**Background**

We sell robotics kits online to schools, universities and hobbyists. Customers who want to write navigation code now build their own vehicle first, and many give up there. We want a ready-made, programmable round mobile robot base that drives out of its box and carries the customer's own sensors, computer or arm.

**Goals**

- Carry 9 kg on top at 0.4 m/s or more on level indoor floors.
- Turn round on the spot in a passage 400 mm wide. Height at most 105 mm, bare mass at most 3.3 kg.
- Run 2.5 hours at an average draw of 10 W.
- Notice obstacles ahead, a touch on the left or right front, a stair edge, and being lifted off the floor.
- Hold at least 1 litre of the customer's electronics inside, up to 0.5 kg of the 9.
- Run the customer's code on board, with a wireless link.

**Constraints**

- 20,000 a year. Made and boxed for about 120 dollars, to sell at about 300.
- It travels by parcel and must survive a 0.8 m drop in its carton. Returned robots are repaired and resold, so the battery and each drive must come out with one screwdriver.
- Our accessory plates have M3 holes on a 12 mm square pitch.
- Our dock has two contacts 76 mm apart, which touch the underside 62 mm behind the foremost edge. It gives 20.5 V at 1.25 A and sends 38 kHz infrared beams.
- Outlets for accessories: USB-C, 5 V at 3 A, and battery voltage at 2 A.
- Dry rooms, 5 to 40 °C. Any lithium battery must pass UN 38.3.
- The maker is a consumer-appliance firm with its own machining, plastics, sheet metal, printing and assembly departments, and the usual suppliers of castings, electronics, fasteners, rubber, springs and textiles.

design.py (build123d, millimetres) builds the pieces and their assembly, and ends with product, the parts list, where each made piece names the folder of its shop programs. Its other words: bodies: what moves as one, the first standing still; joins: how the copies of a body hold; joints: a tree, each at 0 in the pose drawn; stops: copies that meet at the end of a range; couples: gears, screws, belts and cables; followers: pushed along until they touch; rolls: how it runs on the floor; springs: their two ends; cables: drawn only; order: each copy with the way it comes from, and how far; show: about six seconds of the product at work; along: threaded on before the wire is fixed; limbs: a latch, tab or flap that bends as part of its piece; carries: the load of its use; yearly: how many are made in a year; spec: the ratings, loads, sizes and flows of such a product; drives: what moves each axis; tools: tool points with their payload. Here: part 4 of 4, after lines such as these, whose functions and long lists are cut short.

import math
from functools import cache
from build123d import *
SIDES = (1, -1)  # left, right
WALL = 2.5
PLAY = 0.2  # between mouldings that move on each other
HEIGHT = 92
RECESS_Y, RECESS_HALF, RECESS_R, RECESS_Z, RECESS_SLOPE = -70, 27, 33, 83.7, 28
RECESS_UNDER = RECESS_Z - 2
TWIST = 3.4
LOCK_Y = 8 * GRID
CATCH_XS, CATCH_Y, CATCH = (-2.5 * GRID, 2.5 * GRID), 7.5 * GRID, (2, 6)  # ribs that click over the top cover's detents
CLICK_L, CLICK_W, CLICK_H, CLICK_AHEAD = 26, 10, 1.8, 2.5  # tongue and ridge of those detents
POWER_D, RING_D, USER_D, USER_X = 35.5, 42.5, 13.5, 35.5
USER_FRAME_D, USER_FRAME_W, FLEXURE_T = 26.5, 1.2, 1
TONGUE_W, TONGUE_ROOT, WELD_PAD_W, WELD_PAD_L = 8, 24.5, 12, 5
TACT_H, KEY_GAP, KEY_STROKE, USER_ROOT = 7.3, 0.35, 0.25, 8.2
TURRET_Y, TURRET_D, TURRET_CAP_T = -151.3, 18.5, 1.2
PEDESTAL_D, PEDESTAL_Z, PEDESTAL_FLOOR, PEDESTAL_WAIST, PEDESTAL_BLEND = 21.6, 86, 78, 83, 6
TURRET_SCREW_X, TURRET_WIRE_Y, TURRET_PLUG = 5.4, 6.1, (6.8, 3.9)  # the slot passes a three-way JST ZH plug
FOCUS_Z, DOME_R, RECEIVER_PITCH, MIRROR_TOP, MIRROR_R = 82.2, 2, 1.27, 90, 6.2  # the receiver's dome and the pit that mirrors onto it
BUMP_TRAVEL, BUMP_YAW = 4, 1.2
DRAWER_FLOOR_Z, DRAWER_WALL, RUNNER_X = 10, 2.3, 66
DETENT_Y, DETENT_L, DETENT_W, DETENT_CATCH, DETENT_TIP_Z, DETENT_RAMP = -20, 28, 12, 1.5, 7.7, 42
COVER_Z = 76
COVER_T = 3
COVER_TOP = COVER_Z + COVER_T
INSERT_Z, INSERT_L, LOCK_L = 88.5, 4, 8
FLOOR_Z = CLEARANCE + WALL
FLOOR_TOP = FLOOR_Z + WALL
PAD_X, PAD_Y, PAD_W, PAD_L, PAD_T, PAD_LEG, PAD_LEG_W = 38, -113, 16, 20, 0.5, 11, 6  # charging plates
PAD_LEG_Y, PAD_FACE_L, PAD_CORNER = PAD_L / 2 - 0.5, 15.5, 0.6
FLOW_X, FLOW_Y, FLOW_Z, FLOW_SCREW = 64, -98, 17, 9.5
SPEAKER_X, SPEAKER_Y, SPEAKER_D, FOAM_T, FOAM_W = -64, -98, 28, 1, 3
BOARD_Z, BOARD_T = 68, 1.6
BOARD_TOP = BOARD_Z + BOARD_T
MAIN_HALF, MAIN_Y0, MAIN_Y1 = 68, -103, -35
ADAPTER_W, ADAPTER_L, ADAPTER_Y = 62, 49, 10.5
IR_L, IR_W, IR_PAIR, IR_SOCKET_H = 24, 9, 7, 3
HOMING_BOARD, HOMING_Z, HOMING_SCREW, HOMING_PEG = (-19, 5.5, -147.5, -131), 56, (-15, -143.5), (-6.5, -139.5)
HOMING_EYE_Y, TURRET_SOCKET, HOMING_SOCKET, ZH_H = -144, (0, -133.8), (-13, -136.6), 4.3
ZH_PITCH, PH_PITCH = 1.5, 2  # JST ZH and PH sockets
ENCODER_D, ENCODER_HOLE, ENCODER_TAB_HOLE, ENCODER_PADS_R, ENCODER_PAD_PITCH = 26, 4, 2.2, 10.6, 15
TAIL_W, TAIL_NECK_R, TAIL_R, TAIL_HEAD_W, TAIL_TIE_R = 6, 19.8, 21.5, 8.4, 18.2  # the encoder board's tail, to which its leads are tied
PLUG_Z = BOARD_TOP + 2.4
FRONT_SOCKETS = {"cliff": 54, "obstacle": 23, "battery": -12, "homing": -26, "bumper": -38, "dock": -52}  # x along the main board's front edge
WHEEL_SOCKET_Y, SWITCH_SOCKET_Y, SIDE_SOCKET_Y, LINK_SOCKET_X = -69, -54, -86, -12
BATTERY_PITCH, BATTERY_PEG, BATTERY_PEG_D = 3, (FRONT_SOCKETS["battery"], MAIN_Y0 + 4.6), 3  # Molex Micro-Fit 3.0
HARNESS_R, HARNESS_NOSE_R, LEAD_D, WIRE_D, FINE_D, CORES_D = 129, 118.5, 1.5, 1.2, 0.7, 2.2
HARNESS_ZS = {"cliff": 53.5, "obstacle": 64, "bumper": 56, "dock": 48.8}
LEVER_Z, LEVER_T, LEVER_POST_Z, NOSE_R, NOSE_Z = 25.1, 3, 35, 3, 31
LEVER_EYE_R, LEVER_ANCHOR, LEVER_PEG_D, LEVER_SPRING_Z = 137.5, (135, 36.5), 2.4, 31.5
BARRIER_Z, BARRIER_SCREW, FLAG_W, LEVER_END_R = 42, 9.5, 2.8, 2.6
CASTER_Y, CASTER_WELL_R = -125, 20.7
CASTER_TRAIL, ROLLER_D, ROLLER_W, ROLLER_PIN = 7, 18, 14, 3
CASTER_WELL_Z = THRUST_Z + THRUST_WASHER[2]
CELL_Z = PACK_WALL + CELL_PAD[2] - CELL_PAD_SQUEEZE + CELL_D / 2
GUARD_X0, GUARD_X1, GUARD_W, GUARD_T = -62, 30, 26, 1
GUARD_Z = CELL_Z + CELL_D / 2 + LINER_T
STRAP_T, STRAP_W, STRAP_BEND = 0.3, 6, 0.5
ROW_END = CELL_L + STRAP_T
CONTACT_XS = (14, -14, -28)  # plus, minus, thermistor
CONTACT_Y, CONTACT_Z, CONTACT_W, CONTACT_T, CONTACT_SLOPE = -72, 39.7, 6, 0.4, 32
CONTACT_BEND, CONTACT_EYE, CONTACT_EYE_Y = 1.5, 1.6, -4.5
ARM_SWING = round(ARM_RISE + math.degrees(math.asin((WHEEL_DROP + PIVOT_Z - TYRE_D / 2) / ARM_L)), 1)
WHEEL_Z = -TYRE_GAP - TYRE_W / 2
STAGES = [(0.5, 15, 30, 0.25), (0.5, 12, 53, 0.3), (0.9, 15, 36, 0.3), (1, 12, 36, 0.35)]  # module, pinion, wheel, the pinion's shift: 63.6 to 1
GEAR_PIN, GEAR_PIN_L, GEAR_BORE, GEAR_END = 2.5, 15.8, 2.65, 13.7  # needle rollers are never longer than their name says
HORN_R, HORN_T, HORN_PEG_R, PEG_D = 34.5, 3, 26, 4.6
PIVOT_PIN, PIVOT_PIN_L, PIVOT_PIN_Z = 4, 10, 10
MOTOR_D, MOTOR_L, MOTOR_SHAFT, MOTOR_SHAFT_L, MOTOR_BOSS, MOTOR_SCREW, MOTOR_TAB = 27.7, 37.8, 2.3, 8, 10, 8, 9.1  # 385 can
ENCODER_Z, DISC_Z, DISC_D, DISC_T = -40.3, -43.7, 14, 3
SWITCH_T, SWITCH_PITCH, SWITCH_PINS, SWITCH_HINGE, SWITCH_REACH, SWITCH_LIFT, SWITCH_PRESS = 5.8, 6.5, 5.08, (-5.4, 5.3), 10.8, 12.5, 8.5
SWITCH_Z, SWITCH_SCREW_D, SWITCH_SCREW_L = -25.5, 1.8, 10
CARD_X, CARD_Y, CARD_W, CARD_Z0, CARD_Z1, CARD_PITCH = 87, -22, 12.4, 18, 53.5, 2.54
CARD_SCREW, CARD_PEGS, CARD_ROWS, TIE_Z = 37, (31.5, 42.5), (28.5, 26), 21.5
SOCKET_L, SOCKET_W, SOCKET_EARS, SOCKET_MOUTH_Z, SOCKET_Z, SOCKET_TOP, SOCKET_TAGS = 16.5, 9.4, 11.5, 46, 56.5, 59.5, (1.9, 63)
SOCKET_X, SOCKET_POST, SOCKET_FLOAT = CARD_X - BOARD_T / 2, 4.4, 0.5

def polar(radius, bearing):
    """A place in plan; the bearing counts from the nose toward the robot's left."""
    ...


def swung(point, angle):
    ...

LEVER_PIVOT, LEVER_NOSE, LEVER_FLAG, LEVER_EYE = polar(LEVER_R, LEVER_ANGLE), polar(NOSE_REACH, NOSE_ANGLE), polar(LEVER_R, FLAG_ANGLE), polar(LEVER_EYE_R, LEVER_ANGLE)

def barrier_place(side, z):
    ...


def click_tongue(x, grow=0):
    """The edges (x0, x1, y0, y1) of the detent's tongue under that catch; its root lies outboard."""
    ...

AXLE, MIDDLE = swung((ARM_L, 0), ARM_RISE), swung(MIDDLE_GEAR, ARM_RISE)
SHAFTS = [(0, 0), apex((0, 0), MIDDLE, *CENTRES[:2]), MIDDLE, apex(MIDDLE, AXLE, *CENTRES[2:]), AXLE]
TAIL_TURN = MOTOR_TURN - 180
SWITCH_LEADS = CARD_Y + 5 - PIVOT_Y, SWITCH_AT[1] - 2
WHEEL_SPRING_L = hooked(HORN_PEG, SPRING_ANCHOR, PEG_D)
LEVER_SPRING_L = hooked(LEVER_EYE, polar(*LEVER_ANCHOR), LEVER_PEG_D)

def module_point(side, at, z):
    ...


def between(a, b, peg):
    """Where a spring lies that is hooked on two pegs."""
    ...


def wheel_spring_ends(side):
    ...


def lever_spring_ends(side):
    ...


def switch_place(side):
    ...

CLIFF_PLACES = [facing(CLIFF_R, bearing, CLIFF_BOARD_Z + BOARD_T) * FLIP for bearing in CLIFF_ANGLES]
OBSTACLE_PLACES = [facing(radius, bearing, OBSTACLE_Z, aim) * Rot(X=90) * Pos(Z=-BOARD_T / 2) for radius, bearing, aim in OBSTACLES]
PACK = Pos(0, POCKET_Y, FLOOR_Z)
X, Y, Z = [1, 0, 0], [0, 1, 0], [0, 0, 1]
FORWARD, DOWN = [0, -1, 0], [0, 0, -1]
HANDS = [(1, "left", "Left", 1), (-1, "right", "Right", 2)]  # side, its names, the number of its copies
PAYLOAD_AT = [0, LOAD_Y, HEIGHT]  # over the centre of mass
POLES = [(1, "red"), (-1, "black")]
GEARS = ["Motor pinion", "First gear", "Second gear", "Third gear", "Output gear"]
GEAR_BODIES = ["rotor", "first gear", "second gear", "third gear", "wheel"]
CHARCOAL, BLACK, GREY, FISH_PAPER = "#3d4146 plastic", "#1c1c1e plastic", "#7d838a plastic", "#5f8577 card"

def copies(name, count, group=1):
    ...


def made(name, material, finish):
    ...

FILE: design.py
def handed(name, material, finish):
    return [made(f"{hand} {name}", material, finish) for _, _, hand, _ in HANDS]

def put(names, way=None, travel=None):
    step = {"put": [names] if isinstance(names, str) else names}
    return step | {"from": way, "travel": travel} if way else step


def point(place, x, y, z):
    return [round(v, 2) for v in (place * Pos(x, y, z)).position]


def direction(place, x, y, z):
    return [round(b - a, 2) for a, b in zip(point(place, 0, 0, 0), point(place, x, y, z))]


def key_limb(name, copy, box, root, reach, axis):
    """A button tips about the root of its flexure until it has closed the switch under its middle."""
    (x0, x1), (y0, y1) = box
    stroke = round(math.degrees((KEY_GAP + KEY_STROKE) / reach), 1)
    return {"name": name, "of": copy, "box": [[x0, y0, BOARD_TOP], [x1, y1, HEIGHT]], "at": [*root, RECESS_UNDER - PLAY - FLEXURE_T / 2], "axis": axis, "range": [0, stroke]}


def cable(d, colour, first, leaving, via, last, arriving, body="body", tied=0):
    """A lead from the body to a terminal on that body, led smoothly through the points between; a point may add its own direction, and the last few may be tied to that body too."""
    points = [Vector(*p[:3]) for p in (first, *via, last)]
    ways = [Vector(*leaving), *[Vector(*p[3:]) if p[3:] else (b - a).normalized() + (c - b).normalized() for p, a, b, c in zip(via, points, points[1:], points[2:])], Vector(*arriving)]
    through = [[on, [round(v, 1) for v in p], [round(v, 2) for v in way.normalized()]] for on, p, way in zip(["body"] * (len(via) + 1 - tied) + [body] * (tied + 1), points, ways)]
    return {"d": d, "finish": f"{colour} plastic", "through": through}


def rim_lead(colour, socket, pin, via, last, arriving, body="body"):
    """A lead from a socket on the main board's front edge, along the front rim at a height of its own and behind the caster's stem."""
    x, z = FRONT_SOCKETS[socket] + pin, HARNESS_ZS[socket] + 0.8 * pin
    start, end = sorted(math.degrees(math.atan2(a, -b)) for a, b in ((x, MAIN_Y0 - 12), via[0][:2]))
    rim = [(*polar(HARNESS_R if bearing else HARNESS_NOSE_R, bearing), z) for bearing in range(-30, 31, 10) if start + 7 < bearing < end - 6]
    bow = [(x + 6, MAIN_Y0 - 11, PLUG_Z - 8)] * (not rim and via[0][0] > MAIN_HALF)  # round the board's corner
    return cable(LEAD_D, colour, (x, MAIN_Y0, PLUG_Z), FORWARD, bow + rim[::1 if via[0][0] > x else -1] + via, last, arriving, body)


MOTOR = {"bought": "small brushed DC motor 385, 12 V 0.8 A, 9500 rpm, with a knurled shaft 8 long and a rear shaft", "material": "mild steel S235", "finish": "zinc steel"}
GROOVED = {"material": "free-cutting steel 11SMnPb30", "finish": "zinc steel"}
SWITCH = {"bought": "subminiature microswitch with lever 13 x 6, 30 V 3 A"}
TIE = {"material": "PA6", "finish": "white plastic"}

pieces = dict([
    made("Chassis", "PC-ABS", BLACK),
    made("Bottom cover", "ABS", CHARCOAL),
    made("Top cover", "ABS", CHARCOAL),
    made("Turret hatch", "ABS", CHARCOAL),
    made("Rear wall", "ABS", CHARCOAL),
    made("Cargo drawer", "ABS", CHARCOAL),
    made("Faceplate", "PC", "translucent #9db1c2 plastic"),
    made("Badge", "PET", "#6f7378 plastic"),
    made("Light ring", "PC", "translucent white plastic"),
    made("Power button", "PC", "#5c5f63 plastic"),
    made("User button", "PC", "#6f7378 plastic"),
    made("Bumper", "PC-ABS", CHARCOAL),
    made("Window band", "PC", "glossy #0e0e0f plastic"),
    made("Bumper strip", "ABS", CHARCOAL),
    made("Turret lens", "PC", "glossy #0e0e0f plastic"),
    made("Turret cap", "PC", "#3a3b3d plastic"),
    *handed("bump lever", "acetal (POM)", "white plastic"),
    made("Sensor carrier", "ABS", BLACK),
    made("Cliff housing", "PC", "clear"),
    made("Cliff holder", "ABS", BLACK),
    made("Battery tray", "PC-ABS V0", "#3f7d4e plastic"),
    made("Battery lid", "PC-ABS V0", "#3f7d4e plastic"),
    made("Caster fork", "acetal (POM)", BLACK),
    made("Caster roller", "PA6", "white plastic"),
    *handed("module housing", "ABS", BLACK),
    *handed("module lid", "ABS", BLACK),
    *handed("arm", "PC-ABS", CHARCOAL),
    *handed("gear cover", "PC-ABS", CHARCOAL),
    *[made(name, ("acetal (POM)", "PA6")[k % 2], "white plastic") for k, name in enumerate(GEARS)],
    made("Wheel hub", "PA6", GREY),
    made("Tyre", "TPU", "black rubber"),
    made("Foam ring", "foam", "black foam"),
    made("Cell pad", "foam", "black foam"),
    made("Cell ring", "card", FISH_PAPER),
    made("Cell liner", "card", FISH_PAPER),
    made("Axle", "cold-heading steel C10C", "steel"),
    made("Caster stem", "cold-heading steel C10C", "nickel"),
    made("Wheel spring", "spring steel", "steel"),
    made("Lever spring", "spring steel", "steel"),
    made("Charging plate", "brass C260", "nickel"),
    made("Battery contact", "phosphor bronze", "nickel"),
    made("Link strap", "steel DC01", "nickel"),
    made("Tap strap", "steel DC01", "nickel"),
    made("End strap", "steel DC01", "nickel"),
    made("Board shield", "galvanised steel DX51D", "zinc steel"),
    made("Insulating film", "PET", "white plastic"),
    *[made(f"{name} board", "FR4", "green plastic") for name in ("Main", "Adapter", "Encoder", "Plug", "Infrared", "Homing")],
]) | {
    "Motor": MOTOR | {"grams": 74, "threads": [{"male": False, "d": 2.5, "pitch": 0.45, "from": [end * MOTOR_SCREW, 0, 0], "to": [end * MOTOR_SCREW, 0, -3]} for end in SIDES]},
    "Motor shaft": MOTOR | {"grams": 1.8, "finish": "steel"},
    "Encoder disc": {"bought": "rubber-bonded ferrite encoder magnet 14 x 3, 4 poles, push-on", "material": "ferrite", "finish": "#333333 plastic", "grams": 1.6},
    "Drop switch": SWITCH | {"material": "PA6", "finish": BLACK, "grams": 0.6},
    "Drop switch lever": SWITCH | {"material": "stainless steel 304", "finish": "steel", "grams": 0.1},
    "Card socket": {"bought": "card-edge socket, 2 x 4 ways at 2.54, 3 A, with solder tags and wide-holed ears for a floating mount", "material": "PBT-GF30", "finish": BLACK, "grams": 3.5},
    "Cable tie": TIE | {"bought": "nylon cable tie, 2.5 wide, drawn shut round a flat board", "grams": 0.2},
    "Encoder tie": TIE | {"bought": "nylon cable tie, 2.5 wide, drawn shut round a narrow tail", "grams": 0.15},
    "Switch screw": {"bought": "thread-forming screw for plastics 1.8 x 10", "material": "bolt steel 23MnB4", "finish": "zinc steel", "grams": 0.25, "threads": [{"male": True, "d": SWITCH_SCREW_D, "pitch": -0.64, "from": [0, 0, 0], "to": [0, 0, -SWITCH_SCREW_L]}]},
    "Light barrier": {"bought": "slotted optical switch, 5 mm gap, with mounting ears, 5 V 20 mA", "material": "PC", "finish": BLACK, "grams": 1},
    "Flow sensor": {"bought": "optical flow sensor module with lens and lamp, 3.3 V 20 mA, SPI", "material": "FR4", "finish": "green plastic", "grams": 3},
    "Infrared receiver": {"bought": "infrared receiver 38 kHz, top view, 3.3 V 1 mA", "material": "epoxy", "finish": BLACK, "grams": 0.4},
    "Speaker": {"bought": "mylar speaker, 28 across, 8 ohm 0.5 W", "material": "mild steel S235", "finish": "zinc steel", "grams": 5.5},
    "Cell": {"bought": "lithium-ion cell 18650, 3.6 V 1800 mAh", "material": "steel DC01", "finish": "#3f6fb0 plastic", "grams": 44},
    "Protection board": {"bought": "4S lithium-ion protection board 14.4 V 10 A, with balancing and thermistor", "material": "FR4", "finish": "green plastic", "grams": 7},
    "Bearing outer ring": {"bought": "BEARING 686"},
    "Bearing inner ring": {"bought": "BEARING 686"},
    "Gear pin": {"bought": f"needle roller DIN 5402-3 {GEAR_PIN} x {GEAR_PIN_L}, hardened and ground, length +0 / -0.27", "material": "bearing steel 100Cr6", "finish": "steel", "grams": 0.6},
    "Pivot pin": GROOVED | {"bought": f"half-length grooved pin ISO 8741 {PIVOT_PIN} x {PIVOT_PIN_L}", "grams": 1},
    "Roller pin": GROOVED | {"bought": f"pin {ROLLER_PIN} x 20, knurled at one end", "grams": 1.1},
    "Lock screw": {"bought": "ISO4026 M3x8"},
    "Lock insert": {"bought": "INSERT M3x4"},
    "Motor screw": {"bought": "ISO7045 M2.5x5"},
    "Hub screw": {"bought": "ISO7045 M2.5x8"},
    "Axle washer": {"bought": "ISO7089 M5"},
    "Thrust washer": {"bought": "ptfe washer M5, 5.3 x 10 x 1", "material": "PTFE", "finish": "white plastic", "grams": 0.12},
    "Shield screw": {"bought": "TAPPING 2.9x6.5"},
    "Wall screw": {"bought": "TAPPING 2.9x13"},
    **{f"{name} screw": {"bought": "TAPPING 2.9x9.5"} for name in ("Lid", "Module", "Bottom", "Cover", "Board", "Lever", "Stud")},
    **{f"{name} screw": {"bought": "TAPPING 2.2x9.5"} for name in ("Case", "Turret", "Strip")},
    **{f"{name} screw": {"bought": "TAPPING 2.2x6.5"} for name in ("Adapter", "Flow sensor", "Barrier", "Contact", "Plug", "Socket", "Homing")},
    **{f"{name} washer": {"bought": "large washer DIN 9021 2.7 x 8 x 0.8", "material": "mild steel S235", "finish": "zinc steel", "grams": 0.3} for name in ("Socket", "Hub")},
    **{f"{name} washer": {"bought": "large washer ISO 7093 3.2 x 9 x 0.8", "material": "mild steel S235", "finish": "zinc steel", "grams": 0.35} for name in ("Lever", "Stud")},
}
pieces["Battery contact"]["flexible"] = True

bodies = {
    "body": ["Chassis-1"],
    "faceplate": ["Faceplate-1", "Badge-1", "Light ring-1", "Power button-1", *copies("User button", 2), *copies("Stud washer", 4), *copies("Stud screw", 4)],
    "lock screw": ["Lock screw-1"],
    "drawer": ["Cargo drawer-1"],
    "bumper": ["Bumper-1", "Window band-1", "Bumper strip-1", "Turret lens-1", "Turret cap-1", "Infrared receiver-1", *copies("Turret screw", 2), *copies("Strip screw", 10)],
    "caster": ["Caster fork-1", "Caster stem-1", "Thrust washer-1", "Roller pin-1"],
    "caster roller": ["Caster roller-1"],
}
joins = [
    *[[name, "Faceplate-1", "weld"] for name in ("Light ring-1", "Power button-1", *copies("User button", 2))],
    ["Badge-1", "Faceplate-1", "glue"],
    ["Insulating film-1", "Board shield-1", "glue"],
    ["Lock insert-1", "Top cover-1", "press"],  # knurled and melted in
    ["Window band-1", "Bumper-1", "weld"],
    ["Turret cap-1", "Turret lens-1", "weld"],
    *[[plate, "Chassis-1", "press"] for plate in copies("Charging plate", 2)],
    ["Foam ring-1", "Chassis-1", "glue"],
    ["Speaker-1", "Foam ring-1", "glue"],
    ["Caster stem-1", "Chassis-1", "snap"],
    *[[pin, "Caster fork-1", "press"] for pin in ("Caster stem-1", "Roller pin-1")],
    ["Battery lid-1", "Battery tray-1", "weld"],
    *[[f"Cell {name}-{k}", f"Cell-{k}", "glue"] for name in ("ring", "pad") for k in range(1, 5)],
    *[[pad, "Battery tray-1", "glue"] for pad in copies("Cell pad", 4)],
    ["Cell liner-1", "Protection board-1", "glue"],
    *[[strap, cell, "weld"] for strap, cell in (("End strap-1", "Cell-1"), ("Link strap-1", "Cell-2"), ("Link strap-1", "Cell-3"), ("End strap-2", "Cell-4"))],
    *[[strap, cell, "weld"] for strap, cell in zip(copies("Tap strap", 4), copies("Cell", 4))],
    *[[*copies("Tap strap", 2, row), "solder"] for row in (1, 2)],
    *[[strap, "Protection board-1", "solder"] for strap in copies("End strap", 2) + copies("Tap strap", 4)],
]
joints = [
    {"name": "caster", "type": "hinge", "on": "body", "moves": "caster", "at": [0, CASTER_Y, CASTER_WELL_Z], "axis": Z},
    {"name": "caster roller", "type": "hinge", "on": "caster", "moves": "caster roller", "at": [0, CASTER_Y + CASTER_TRAIL, ROLLER_D / 2], "axis": X},
    {"name": "bumper", "type": "turn-slide", "on": "body", "moves": "bumper", "at": [0, TURRET_Y, COVER_Z], "axis": Y, "about": Z, "range": {"slide": [0, BUMP_TRAVEL], "turn": [-BUMP_YAW, BUMP_YAW]}},
    {"name": "lock screw", "type": "screw", "on": "body", "moves": "lock screw", "at": [0, LOCK_Y, INSERT_Z], "axis": Z, "pitch": 0.5, "range": [0, 6120], "comes_out": True},
    {"name": "faceplate", "type": "hinge", "on": "body", "moves": "faceplate", "at": [0, 0, COVER_TOP], "axis": Z, "range": [0, TWIST], "after": {"lock screw": 6120}, "holds_by": ["Top cover-1", "Faceplate-1"]},  # at the end of the twist it lifts off
    {"name": "drawer", "type": "slide", "on": "body", "moves": "drawer", "at": [0, 0, FLOOR_Z], "axis": Y, "range": [0, 175], "comes_out": True, "holds_by": ["Cargo drawer-1", "Bottom cover-1"]},
]
stops = [
    {"joint": "bumper.slide", "at": 0, "between": ["Bumper-1", "Sensor carrier-1"]},
    {"joint": "bumper.slide", "at": BUMP_TRAVEL, "between": ["Bumper-1", "Chassis-1"]},
    {"joint": "drawer", "at": 0, "between": ["Cargo drawer-1", "Chassis-1"]},
]
limbs = [
    {"name": "drawer detent", "of": "Cargo drawer-1", "box": [[-DETENT_W / 2 - 0.5, DETENT_Y - 3, FLOOR_Z], [DETENT_W / 2 + 0.5, DETENT_Y + DETENT_L, DRAWER_FLOOR_Z + WALL + 0.5]], "at": [0, DETENT_Y + DETENT_L, DRAWER_FLOOR_Z + WALL / 2], "axis": [-1, 0, 0], "range": [0, 3.5]},
    key_limb("power key", "Power button-1", ((-RING_D / 2, RING_D / 2), (-RING_D / 2, TONGUE_ROOT - 0.1)), (0, RECESS_Y + TONGUE_ROOT), TONGUE_ROOT, X),
    *[key_limb(f"{hand} key", f"User button-{n}", ((-USER_ROOT, USER_ROOT), (-8.5, 8.5)), (side * (USER_X + USER_ROOT), RECESS_Y), USER_ROOT, [0, -side, 0]) for side, hand, _, n in HANDS],
]
followers = [{"joint": "drawer detent", "between": ["drawer detent", "Bottom cover-1"], "toward": -1}]
for x, (side, hand, _, _) in zip(CATCH_XS[::-1], HANDS):
    x0, x1, y0, y1 = click_tongue(x, 0.5)
    limbs.append({"name": f"{hand} faceplate detent", "of": "Top cover-1", "box": [[x0, y0, COVER_Z - 0.5], [x1, y1, COVER_TOP + CLICK_H + 0.5]], "at": [x - CLICK_AHEAD + side * CLICK_L, CATCH_Y, COVER_Z + COVER_T / 2], "axis": [0, -side, 0], "range": [0, 4]})
    followers.append({"joint": f"{hand} faceplate detent", "between": [f"{hand} faceplate detent", "Faceplate-1"], "toward": -1})
couples, springs, drives, modules = [], [], [], []

for side, hand, Hand, n in HANDS:
    out, inward = [side, 0, 0], [-side, 0, 0]
    arm, cover, housing, lid, lever = (f"{Hand} {name}-1" for name in ("arm", "gear cover", "module housing", "module lid", "bump lever"))
    motor, shaft, encoder, disc, axle, hub, tyre, spring, switch, switch_lever, pivot = (f"{name}-{n}" for name in ("Motor", "Motor shaft", "Encoder board", "Encoder disc", "Axle", "Wheel hub", "Tyre", "Wheel spring", "Drop switch", "Drop switch lever", "Pivot pin"))
    train, shafts = [f"{name}-{n}" for name in GEARS], [f"{hand} {name}" for name in GEAR_BODIES]
    axle_washer, hub_washer, hub_screw, encoder_tie = (f"{name}-{n}" for name in ("Axle washer", "Hub washer", "Hub screw", "Encoder tie"))
    pins, outer_rings, inner_rings = copies("Gear pin", 3, n), copies("Bearing outer ring", 2, n), copies("Bearing inner ring", 2, n)

    bodies[f"{hand} arm"] = [arm, cover, motor, encoder, encoder_tie, pivot, *pins, *outer_rings, *copies("Motor screw", 2, n), *copies("Case screw", 4, n)]
    bodies |= dict(zip(shafts, ([train[0], shaft, disc], *([gear] for gear in train[1:4]), [train[4], axle, axle_washer, hub, hub_washer, hub_screw, tyre, *inner_rings])))
    bodies |= {f"{hand} drop switch": [switch_lever], f"{hand} bump lever": [lever]}
    joins += [[a, b, "press"] for a, b in ((train[0], shaft), (disc, shaft), (train[4], axle), (hub, axle), (pivot, cover), *((piece, arm) for piece in pins + outer_rings))]
    joins += [[encoder, motor, "solder"], [tyre, hub, "overmould"], [f"Cable tie-{n}", f"Plug board-{n}", "tie"], [encoder_tie, encoder, "tie"]]

    joints.append({"name": f"{hand} suspension", "type": "hinge", "on": "body", "moves": f"{hand} arm", "at": module_point(side, SHAFTS[0], 0), "axis": [-1, 0, 0], "range": [0, ARM_SWING], "lifted": True})
    joints += [{"name": name, "type": "hinge", "on": f"{hand} arm", "moves": name, "at": module_point(side, at, WHEEL_Z if at is AXLE else WALL), "axis": X} for name, at in zip(shafts, SHAFTS)]
    joints.append({"name": f"{hand} drop switch", "type": "hinge", "on": "body", "moves": f"{hand} drop switch", "at": point(switch_place(side), *SWITCH_HINGE, 0), "axis": X, "range": [0, SWITCH_LIFT - 2]})
    joints.append({"name": f"{hand} bump lever", "type": "hinge", "on": "body", "moves": f"{hand} bump lever", "at": [side * LEVER_PIVOT[0], LEVER_PIVOT[1], LEVER_Z], "axis": [0, 0, side], "range": [0, 11]})
    stops += [{"joint": f"{hand} suspension", "at": at, "between": [arm, housing]} for at in (0, ARM_SWING)]
    stops.append({"joint": f"{hand} bump lever", "at": 0, "between": [lever, "Chassis-1"]})
    couples += [{"follows": shafts[k], "drive": shafts[k + 1], "ratio": -STAGES[k][2] / STAGES[k][1], "between": train[k:k + 2]} for k in (3, 2, 1, 0)]
    followers += [{"joint": f"{hand} drop switch", "between": [switch_lever, arm], "toward": -1}, {"joint": f"{hand} bump lever", "between": [lever, "Bumper-1"], "toward": -1}]
    springs.append({"copy": spring, "from": [f"{hand} arm", point(between(*wheel_spring_ends(side), PEG_D), 0, 0, 0)], "to": ["body", point(between(*wheel_spring_ends(side), PEG_D), 0, 0, WHEEL_SPRING_L)]})
    springs.append({"copy": f"Lever spring-{n}", "from": [f"{hand} bump lever", point(between(*lever_spring_ends(side), LEVER_PEG_D), 0, 0, 0)], "to": ["body", point(between(*lever_spring_ends(side), LEVER_PEG_D), 0, 0, LEVER_SPRING_L)]})
    drives.append({"joint": f"{hand} wheel", "by": [motor, shaft], "rated": 0.35, "peak": 1, "speed": 732})  # 0.007 and 0.02 N m at the motor, through 63.6 to 1 at 80 %

    modules.append({"group": f"{hand} module", "steps": [
        put(housing),
        put([switch, switch_lever], out, 60),
        put(copies("Switch screw", 2, n), out, 60),
        {"group": f"{hand} drive", "steps": [
            put(arm),
            put([motor, shaft], inward, 60),
            put(copies("Motor screw", 2, n), out, 25),  # with thread-locking patches
            put(train[0], out, 20),
            put([outer_rings[0], inner_rings[0]], inward, 40),
            put([outer_rings[1], inner_rings[1]], out, 25),
            put(pins, out, 25),
            put(axle, out, 45),
            put(axle_washer, inward, 50),
            {"group": f"{hand} wheel", "steps": [put(hub), {"put": [tyre], "in_place": "poured"}]},  # the tyre is injected round the hub
            put(f"@{hand} wheel", inward, 50),  # pressed up to the washer, with the axle's bare outboard end on the anvil
            *[put(train[k], out, 25) for k in (1, 3, 2, 4)],  # for the output gear the anvil is under the axle's end in the hub
            put(hub_washer, inward, 30),
            put(hub_screw, inward, 30),  # with a thread-locking patch
            put(cover, out, 25),
            put(copies("Case screw", 4, n), out, 20),
            put(pivot, out, 15),
        ]},
        put(f"@{hand} drive", out, 75),
        put(lid, out, 20),
        put(copies("Lid screw", 3, n), out, 20),
        put(encoder, inward, 20),  # into the cradle, and soldered to the motor's tabs through the open guard
        put(disc, inward, 15),
        put(spring, inward, 30),  # through its slot: on the anchor, then drawn onto the horn's peg with the wheel dropped
        put(f"Plug board-{n}", inward, 20),
        put(f"Plug screw-{n}", inward, 20),
        {"put": [f"Cable tie-{n}", encoder_tie], "in_place": "tied"},
    ]})

order = [
    put("Chassis-1"),
    put(copies("Battery contact", 3), Z, 60),
    put(copies("Contact screw", 3), Z, 50),
    put(copies("Charging plate", 2), DOWN, 20),
    put(copies("Card socket", 2), Z, 40),
    put(copies("Socket washer", 4), Z, 35),
    put(copies("Socket screw", 4), Z, 35),
    put("Foam ring-1", Z, 80),
    put("Speaker-1", Z, 80),
    put("Flow sensor-1", Z, 80),
    put(copies("Flow sensor screw", 2), Z, 70),
    put(copies("Cliff housing", 4), Z, 60),
    put(copies("Cliff holder", 4), Z, 60),
    put(copies("Infrared board", 4), Z, 60),
    put(["Left bump lever-1", "Right bump lever-1"], Z, 60),
    put(copies("Lever washer", 2), Z, 50),
    put(copies("Lever screw", 2), Z, 60),
    put(copies("Lever spring", 2), Z, 60),
    {"group": "sensors", "steps": [
        put("Sensor carrier-1"),
        put(copies("Light barrier", 2), DOWN, 20),
        put(copies("Barrier screw", 4), DOWN, 20),
        put(copies("Infrared board", 11)[4:], Z, 30),
        put("Homing board-1", Z, 30),
        put("Homing screw-1", Z, 30),
    ]},
    put("@sensors", Z, 50),
    put("Board shield-1", Z, 35),
    put("Insulating film-1", Z, 25),
    put(copies("Shield screw", 2), Z, 30),
    put(["Main board-1", "Adapter board-1"], Z, 20),
    put(copies("Board screw", 5) + copies("Adapter screw", 4), Z, 25),  # now all leads but the turret's are plugged in, at the boards' open edges
    put("Rear wall-1", Z, 70),
    {"group": "top cover", "steps": [put("Top cover-1"), put("Lock insert-1", Z, 10)]},
    put("@top cover", Z, 30),
    put(copies("Cover screw", 4) + copies("Wall screw", 4), Z, 30),
    {"group": "bumper", "steps": [
        put("Bumper-1"),
        put("Window band-1", FORWARD, 140),
        put("Infrared receiver-1", Z, 20),
        {"group": "turret", "steps": [put("Turret lens-1"), put("Turret cap-1", Z, 10)]},
        put("@turret", Z, 20),
        put(copies("Turret screw", 2), DOWN, 70),
    ]},
    put("@bumper", Z, 75),  # once it is down, the turret's short lead is plugged into the homing board through the open hatch
    put("Turret hatch-1", Z, 25),
    put("Cover screw-5", Z, 30),
    put("Bumper strip-1", DOWN, 30),
    put(copies("Strip screw", 10), DOWN, 35),
    *modules,
    put(["@left module", "@right module"], DOWN, 80),
    put(copies("Module screw", 6), DOWN, 35),
    {"group": "battery", "steps": [
        put("Battery tray-1"),
        put(copies("Cell pad", 4), Z, 30),
        {"group": "cells", "steps": [
            *[{"group": f"cell {k}", "steps": [put(f"Cell-{k}"), put(f"Cell ring-{k}", [plus, 0, 0], 20), put(f"Tap strap-{k}", [end, 0, 0], 20)]} for k, (plus, end) in enumerate(((1, 1), (1, -1), (-1, -1), (-1, 1)), 1)],
            put("@cell 1"),
            put("@cell 2", X, 20),
            *[put(f"@cell {k}", Y, 30) for k in (3, 4)],
            put("Link strap-1", X, 20),
            put("Cell liner-1", Z, 20),
            put("Protection board-1", Z, 20),
            put(copies("End strap", 2), Z, 30),
        ]},
        put("@cells", Z, 30),
        put("Battery lid-1", Z, 20),
    ]},
    put("@battery", DOWN, 40),
    put("Bottom cover-1", DOWN, 20),
    put(copies("Bottom screw", 4), DOWN, 25),
    {"group": "caster", "steps": [put("Caster fork-1"), put("Caster stem-1", Z, 15), put("Thrust washer-1", Z, 40), put("Caster roller-1", DOWN, 25), put("Roller pin-1", X, 35)]},
    put("@caster", DOWN, 65),
    put("Cargo drawer-1", Y, 200),
    {"group": "faceplate", "steps": [
        put("Faceplate-1"),
        put("Badge-1", Z, 10),
        {"group": "power key", "steps": [
            put("Light ring-1"),
            {"put": ["Power button-1"], "turn": {"at": [0, RECESS_Y + POWER_D / 2, RECESS_Z], "axis": X, "angle": -25}, "path": [[0, -12, 0], [0, 0, 20]]},  # tongue first, through the ring's slot
        ]},
        put("@power key", DOWN, 20),
        put(copies("User button", 2), DOWN, 20),
        put(copies("Stud washer", 4), DOWN, 10),
        put(copies("Stud screw", 4), DOWN, 20),
    ]},
    put("@faceplate", Z, 25) | {"turn": {"at": [0, 0, COVER_TOP], "axis": Z, "angle": TWIST}},
    put("Lock screw-1", Z, 15),
]

# Rails: the battery gives 14.4 V (16.8 full) through its protection board, its contacts and a 7 A fuse; the tap straps and a white lead tap its cells.
# Behind the fuse and the charger's shunt a load switch cuts off all that follows: the power button closes it, and the controller holds it until it shuts down.
# From there the main board makes 5 V at 1.5 A and 3.3 V at 0.5 A. The adapter board has one converter for the computer's 3.3 V and another for the
# 5 V at 3 A of USB-C, which is switched on only to a sink; its raw outlet gives 2 A.
# The charging plates bring the dock's 20.5 V to a charger between shunt and switch: it carries the loads, and gives the pack 1.2 A up to 16.8 V until that takes
# under 0.12 A, while the pack's thermistor, on the third contact, allows it. It starts without the controller, which can stop it.
# A shunt in the dock's return throttles it at 1.2 A from the dock; what the loads take beyond that comes from the pack.
# The right plate is plus, the left one minus. The dock also feeds the 5 V converter, so a robot with a flat battery wakes on it.
# Wheel motors: one bridge each, pulsed down to 12 V and held to 1.8 A by its shunt, by a red and a black lead; the grey four-core beside them carries
# 3.3 V and both Hall signals of the encoder. Drop switches: one input each, by their own pair. All these run to the card socket, and on from the plug board.
# A drop switch is wired at its outer pins, the common at the lever's hinge and the normally closed one, so a dropped wheel or a broken lead opens it.
# The drop switches and the power button halt the drives. There is no brake, fan or stop button.
# Obstacle and cliff boards: a pulsed 3.3 V line and one analogue input each, by the rim harnesses. Light barriers: 3.3 V and one input each,
# likewise. Homing board, and the turret's receiver that plugs into it: 3.3 V and two inputs. Flow sensor: 3.3 V and SPI by its own lead. Speaker: 5 V amplifier, by its own pair. Adapter board: battery and serial line.
cables = [
    cable(4, "grey", (LINK_SOCKET_X, MAIN_Y1, PLUG_Z), Y, [], (LINK_SOCKET_X, ADAPTER_Y - ADAPTER_L / 2, PLUG_Z), Y),
    cable(2.2, "grey", (MAIN_HALF, SIDE_SOCKET_Y, PLUG_Z), X, [(78, SIDE_SOCKET_Y - 1, 61), (FLOW_X + 5, FLOW_Y + 6, 38)], (FLOW_X, FLOW_Y + 4.5, FLOW_Z + BOARD_T + 3), DOWN),
    *[cable(FINE_D, colour, (-MAIN_HALF, SIDE_SOCKET_Y + pin * ZH_PITCH / 2, PLUG_Z), [-1, 0, 0], [(-77, SIDE_SOCKET_Y + pin, 62), (SPEAKER_X - 4, SPEAKER_Y + 9 + pin, 34)], (SPEAKER_X + pin, SPEAKER_Y + 9, FLOOR_TOP + FOAM_T + 3.8), DOWN) for pin, colour in POLES],
    cable(1, "white", point(PACK, ROW_END, 0, CELL_Z + STRAP_W / 2), Z, [point(PACK, ROW_END - 5, 0, GUARD_Z - 1.5) + [-1, 0, 0], point(PACK, 45, 0, GUARD_Z - 1.5)], point(PACK, GUARD_X1 - 1, 0, GUARD_Z - 0.5), [-1, 0, 0]),
    *[rim_lead("yellow", "obstacle", 6 - 2 * k, [point(place, 0, 0, -11)], point(place, 0, 0, -IR_SOCKET_H), direction(place, 0, 0, 1)) for k, place in enumerate(OBSTACLE_PLACES)],
    *[rim_lead("blue", "cliff", 3 - 2 * k, [point(place, 0, y, -10) for y in (-21, -7)], point(place, 0, 0, -IR_SOCKET_H), DOWN) for k, place in enumerate(CLIFF_PLACES)],
]
for pin, core in ((-1.5, "red"), (-0.5, "black"), (0.5, "white"), (1.5, "green")):  # the homing board's four wires
    x, y = HOMING_SOCKET[0] + pin * ZH_PITCH, HOMING_SOCKET[1]
    cables.append(cable(FINE_D, core, (FRONT_SOCKETS["homing"] + pin * ZH_PITCH, MAIN_Y0, PLUG_Z), FORWARD, [(x - 10, y + 5, PLUG_Z - 1)], (x, y, HOMING_Z + BOARD_T + ZH_H), DOWN))
for pin, core in ((-1, "red"), (0, "black"), (1, "white")):  # the turret's three wires, with a loop for the bumper's travel
    loop = [(x + 0.6 * pin, y, z + 0.6 * pin, *way) for x, y, z, *way in ((5, -134, 69, *X), (10, -139.5, 70, *FORWARD), (5, -145, 71, -1, 0, 0))]
    plug, leg = (pin * ZH_PITCH, TURRET_SOCKET[1], HOMING_Z + BOARD_T + ZH_H), pin * RECEIVER_PITCH
    cables.append(cable(FINE_D, core, plug, Z, [*loop, (leg, TURRET_Y + TURRET_WIRE_Y, COVER_Z, *Z)], (leg, TURRET_Y + 4.9, PEDESTAL_FLOOR + 3), Z, "bumper"))
for x, pin, (d, colour) in zip(CONTACT_XS, (1, 0, -1), ((2, "red"), (2, "black"), (WIRE_D, "green"))):
    lane, eye = FRONT_SOCKETS["battery"] + pin * BATTERY_PITCH, CONTACT_Y + CONTACT_EYE_Y
    via = [(lane, MAIN_Y0 - 10, 64, *DOWN), (lane + 2, MAIN_Y0 - 2, 54 + 2 * pin), (pin * BATTERY_PITCH - 2, -95, 52 + 2 * pin, *Y), (x / 3 - 2, -84, 50 - 2 * pin)]
    cables.append(cable(d, colour, (lane, MAIN_Y0, PLUG_Z), FORWARD, via, (x, eye, CONTACT_Z + CONTACT_T), DOWN))

for (side, hand, _, _), (_, colour) in zip(HANDS, reversed(POLES)):
    out, edge, switch = [side, 0, 0], side * MAIN_HALF, switch_place(side)
    barrier, leg = barrier_place(side, BARRIER_Z), (side * PAD_X, PAD_Y + PAD_LEG_Y, FLOOR_Z - PAD_T + PAD_LEG)
    tag_x, tag_z = SOCKET_TAGS
    for k, (d, core, pin, pad, place, row) in enumerate(((WIRE_D, "red", -5, 2.5, 1.5, 0), (WIRE_D, "black", -3, -2.5, -1.5, 0), (CORES_D, "grey", 2, 0, 0, 1))):
        along, lane = -side * place * CARD_PITCH, (66, 67.6, 70.2)[k]
        tag = side * (SOCKET_X + tag_x * (2 * row - 1)), CARD_Y + along, tag_z
        cables.append(cable(d, core, tag, Z, [(side * 81, -31 + along / 2, lane + 2.5), (side * 77.5, -45, lane, *FORWARD), (side * 77.5, -59 + side * pin, lane, *FORWARD)], (edge, WHEEL_SOCKET_Y + side * pin, PLUG_Z), [-side, 0, 0]))
        x, y, radius, lie = side * (CARD_X - BOARD_T - d / 2), CARD_Y + along, 3 * CORES_D - 0.7 * along, ENCODER_Z - BOARD_T - d / 2
        loop = [(x, y, CARD_Z0, *DOWN), (x - side, y + radius, CARD_Z0 - radius, *Y), (x - side * 3.5, y + 2 * radius, CARD_Z0 + 2, *Z), (x - side * 6.5, y + radius, CARD_Z0 + 3 + radius, *FORWARD)]
        tail = [(*module_point(side, swung((r, -0.45 * along), TAIL_TURN), lie), 0, *swung((-1, 0), TAIL_TURN)) for r in (TAIL_NECK_R, TAIL_TIE_R - 2)]
        end = module_point(side, swung((ENCODER_PADS_R, 0), TAIL_TURN + side * pad * ENCODER_PAD_PITCH), lie)
        cables.append(cable(d, core, (x, y, CARD_ROWS[row]), DOWN, loop + tail, end, [0, *swung((-1, 0), TAIL_TURN - side * pad * ENCODER_PAD_PITCH)], f"{hand} arm", len(tail)))
    for pin, core in POLES:
        along, (_, y, z) = pin * CARD_PITCH / 2, module_point(side, SWITCH_LEADS, 0)
        tag = side * (SOCKET_X - tag_x), CARD_Y + along, tag_z
        cables.append(cable(WIRE_D, core, tag, Z, [(side * 80, -27 + pin, 73 + 0.7 * pin), (side * (75 + 0.7 * pin), -45, 73)], (edge, SWITCH_SOCKET_Y - pin * PH_PITCH, PLUG_Z), [-side, 0, 0]))
        via = [(side * 92.8, y + 0.7 * pin, 35, *Z), (side * 92.8, y + 0.7 * pin, z - 6, *Z), (side * 98, y + 0.7 * pin - 1, z, side, -0.5, 0)]
        cables.append(cable(WIRE_D, core, (side * CARD_X, CARD_Y + along, CARD_ROWS[0]), out, via, point(switch, pin * SWITCH_PINS, -5, 0), direction(switch, 0, 1, 0)))
    cables += [
        rim_lead(colour, "dock", side, [(side * (PAD_X - 2), leg[1] - 8, 38)], leg, DOWN),
        rim_lead("orange", "bumper", 2 * side, [point(barrier, -side * 11, 19, 2), point(barrier, -side * 3.8, 8, 1.5)], point(barrier, -side * 3.8, 1.5, 1.5), direction(barrier, 0, -1, 0)),
    ]

product = {
    "name": "Programmable round mobile robot base",
    "yearly": 20000,
    "pieces": pieces,
    "bodies": bodies,
    "joins": joins,
    "joints": joints,
    "stops": stops,
    "couples": couples,
    "limbs": limbs,
    "followers": followers,
    "springs": springs,
    "rolls": {"along": FORWARD, "wheels": [["left wheel", "Tyre-1"], ["right wheel", "Tyre-2"], ["caster roller", "Caster roller-1"]]},
    "drives": drives,
    "tools": [{"on": "Faceplate-1", "at": PAYLOAD_AT, "payload_kg": 9}],
    "carries": [{"on": ["Faceplate-1"], "at": PAYLOAD_AT, "newtons": 90}],
    "cables": cables,
    "order": order,
    "show": [
        {"move": {"roll": 300}, "seconds": 1.5},
        {"move": {"bumper.slide": BUMP_TRAVEL}, "seconds": 0.3},
        {"move": {"bumper.slide": 0, "roll": 150}, "seconds": 0.9},
        {"move": {"left wheel": 290, "right wheel": -290, "caster": 90}, "seconds": 1.3},
        {"move": {"left suspension": ARM_SWING, "right suspension": ARM_SWING}, "seconds": 1},
        {"move": {"left suspension": 0, "right suspension": 0, "caster": 0}, "seconds": 1},
    ],
    "spec": {"size": [339, 337, HEIGHT], "grams": 2900, "volts": 14.4, "watts": 10, "run_hours": 2.5},
}
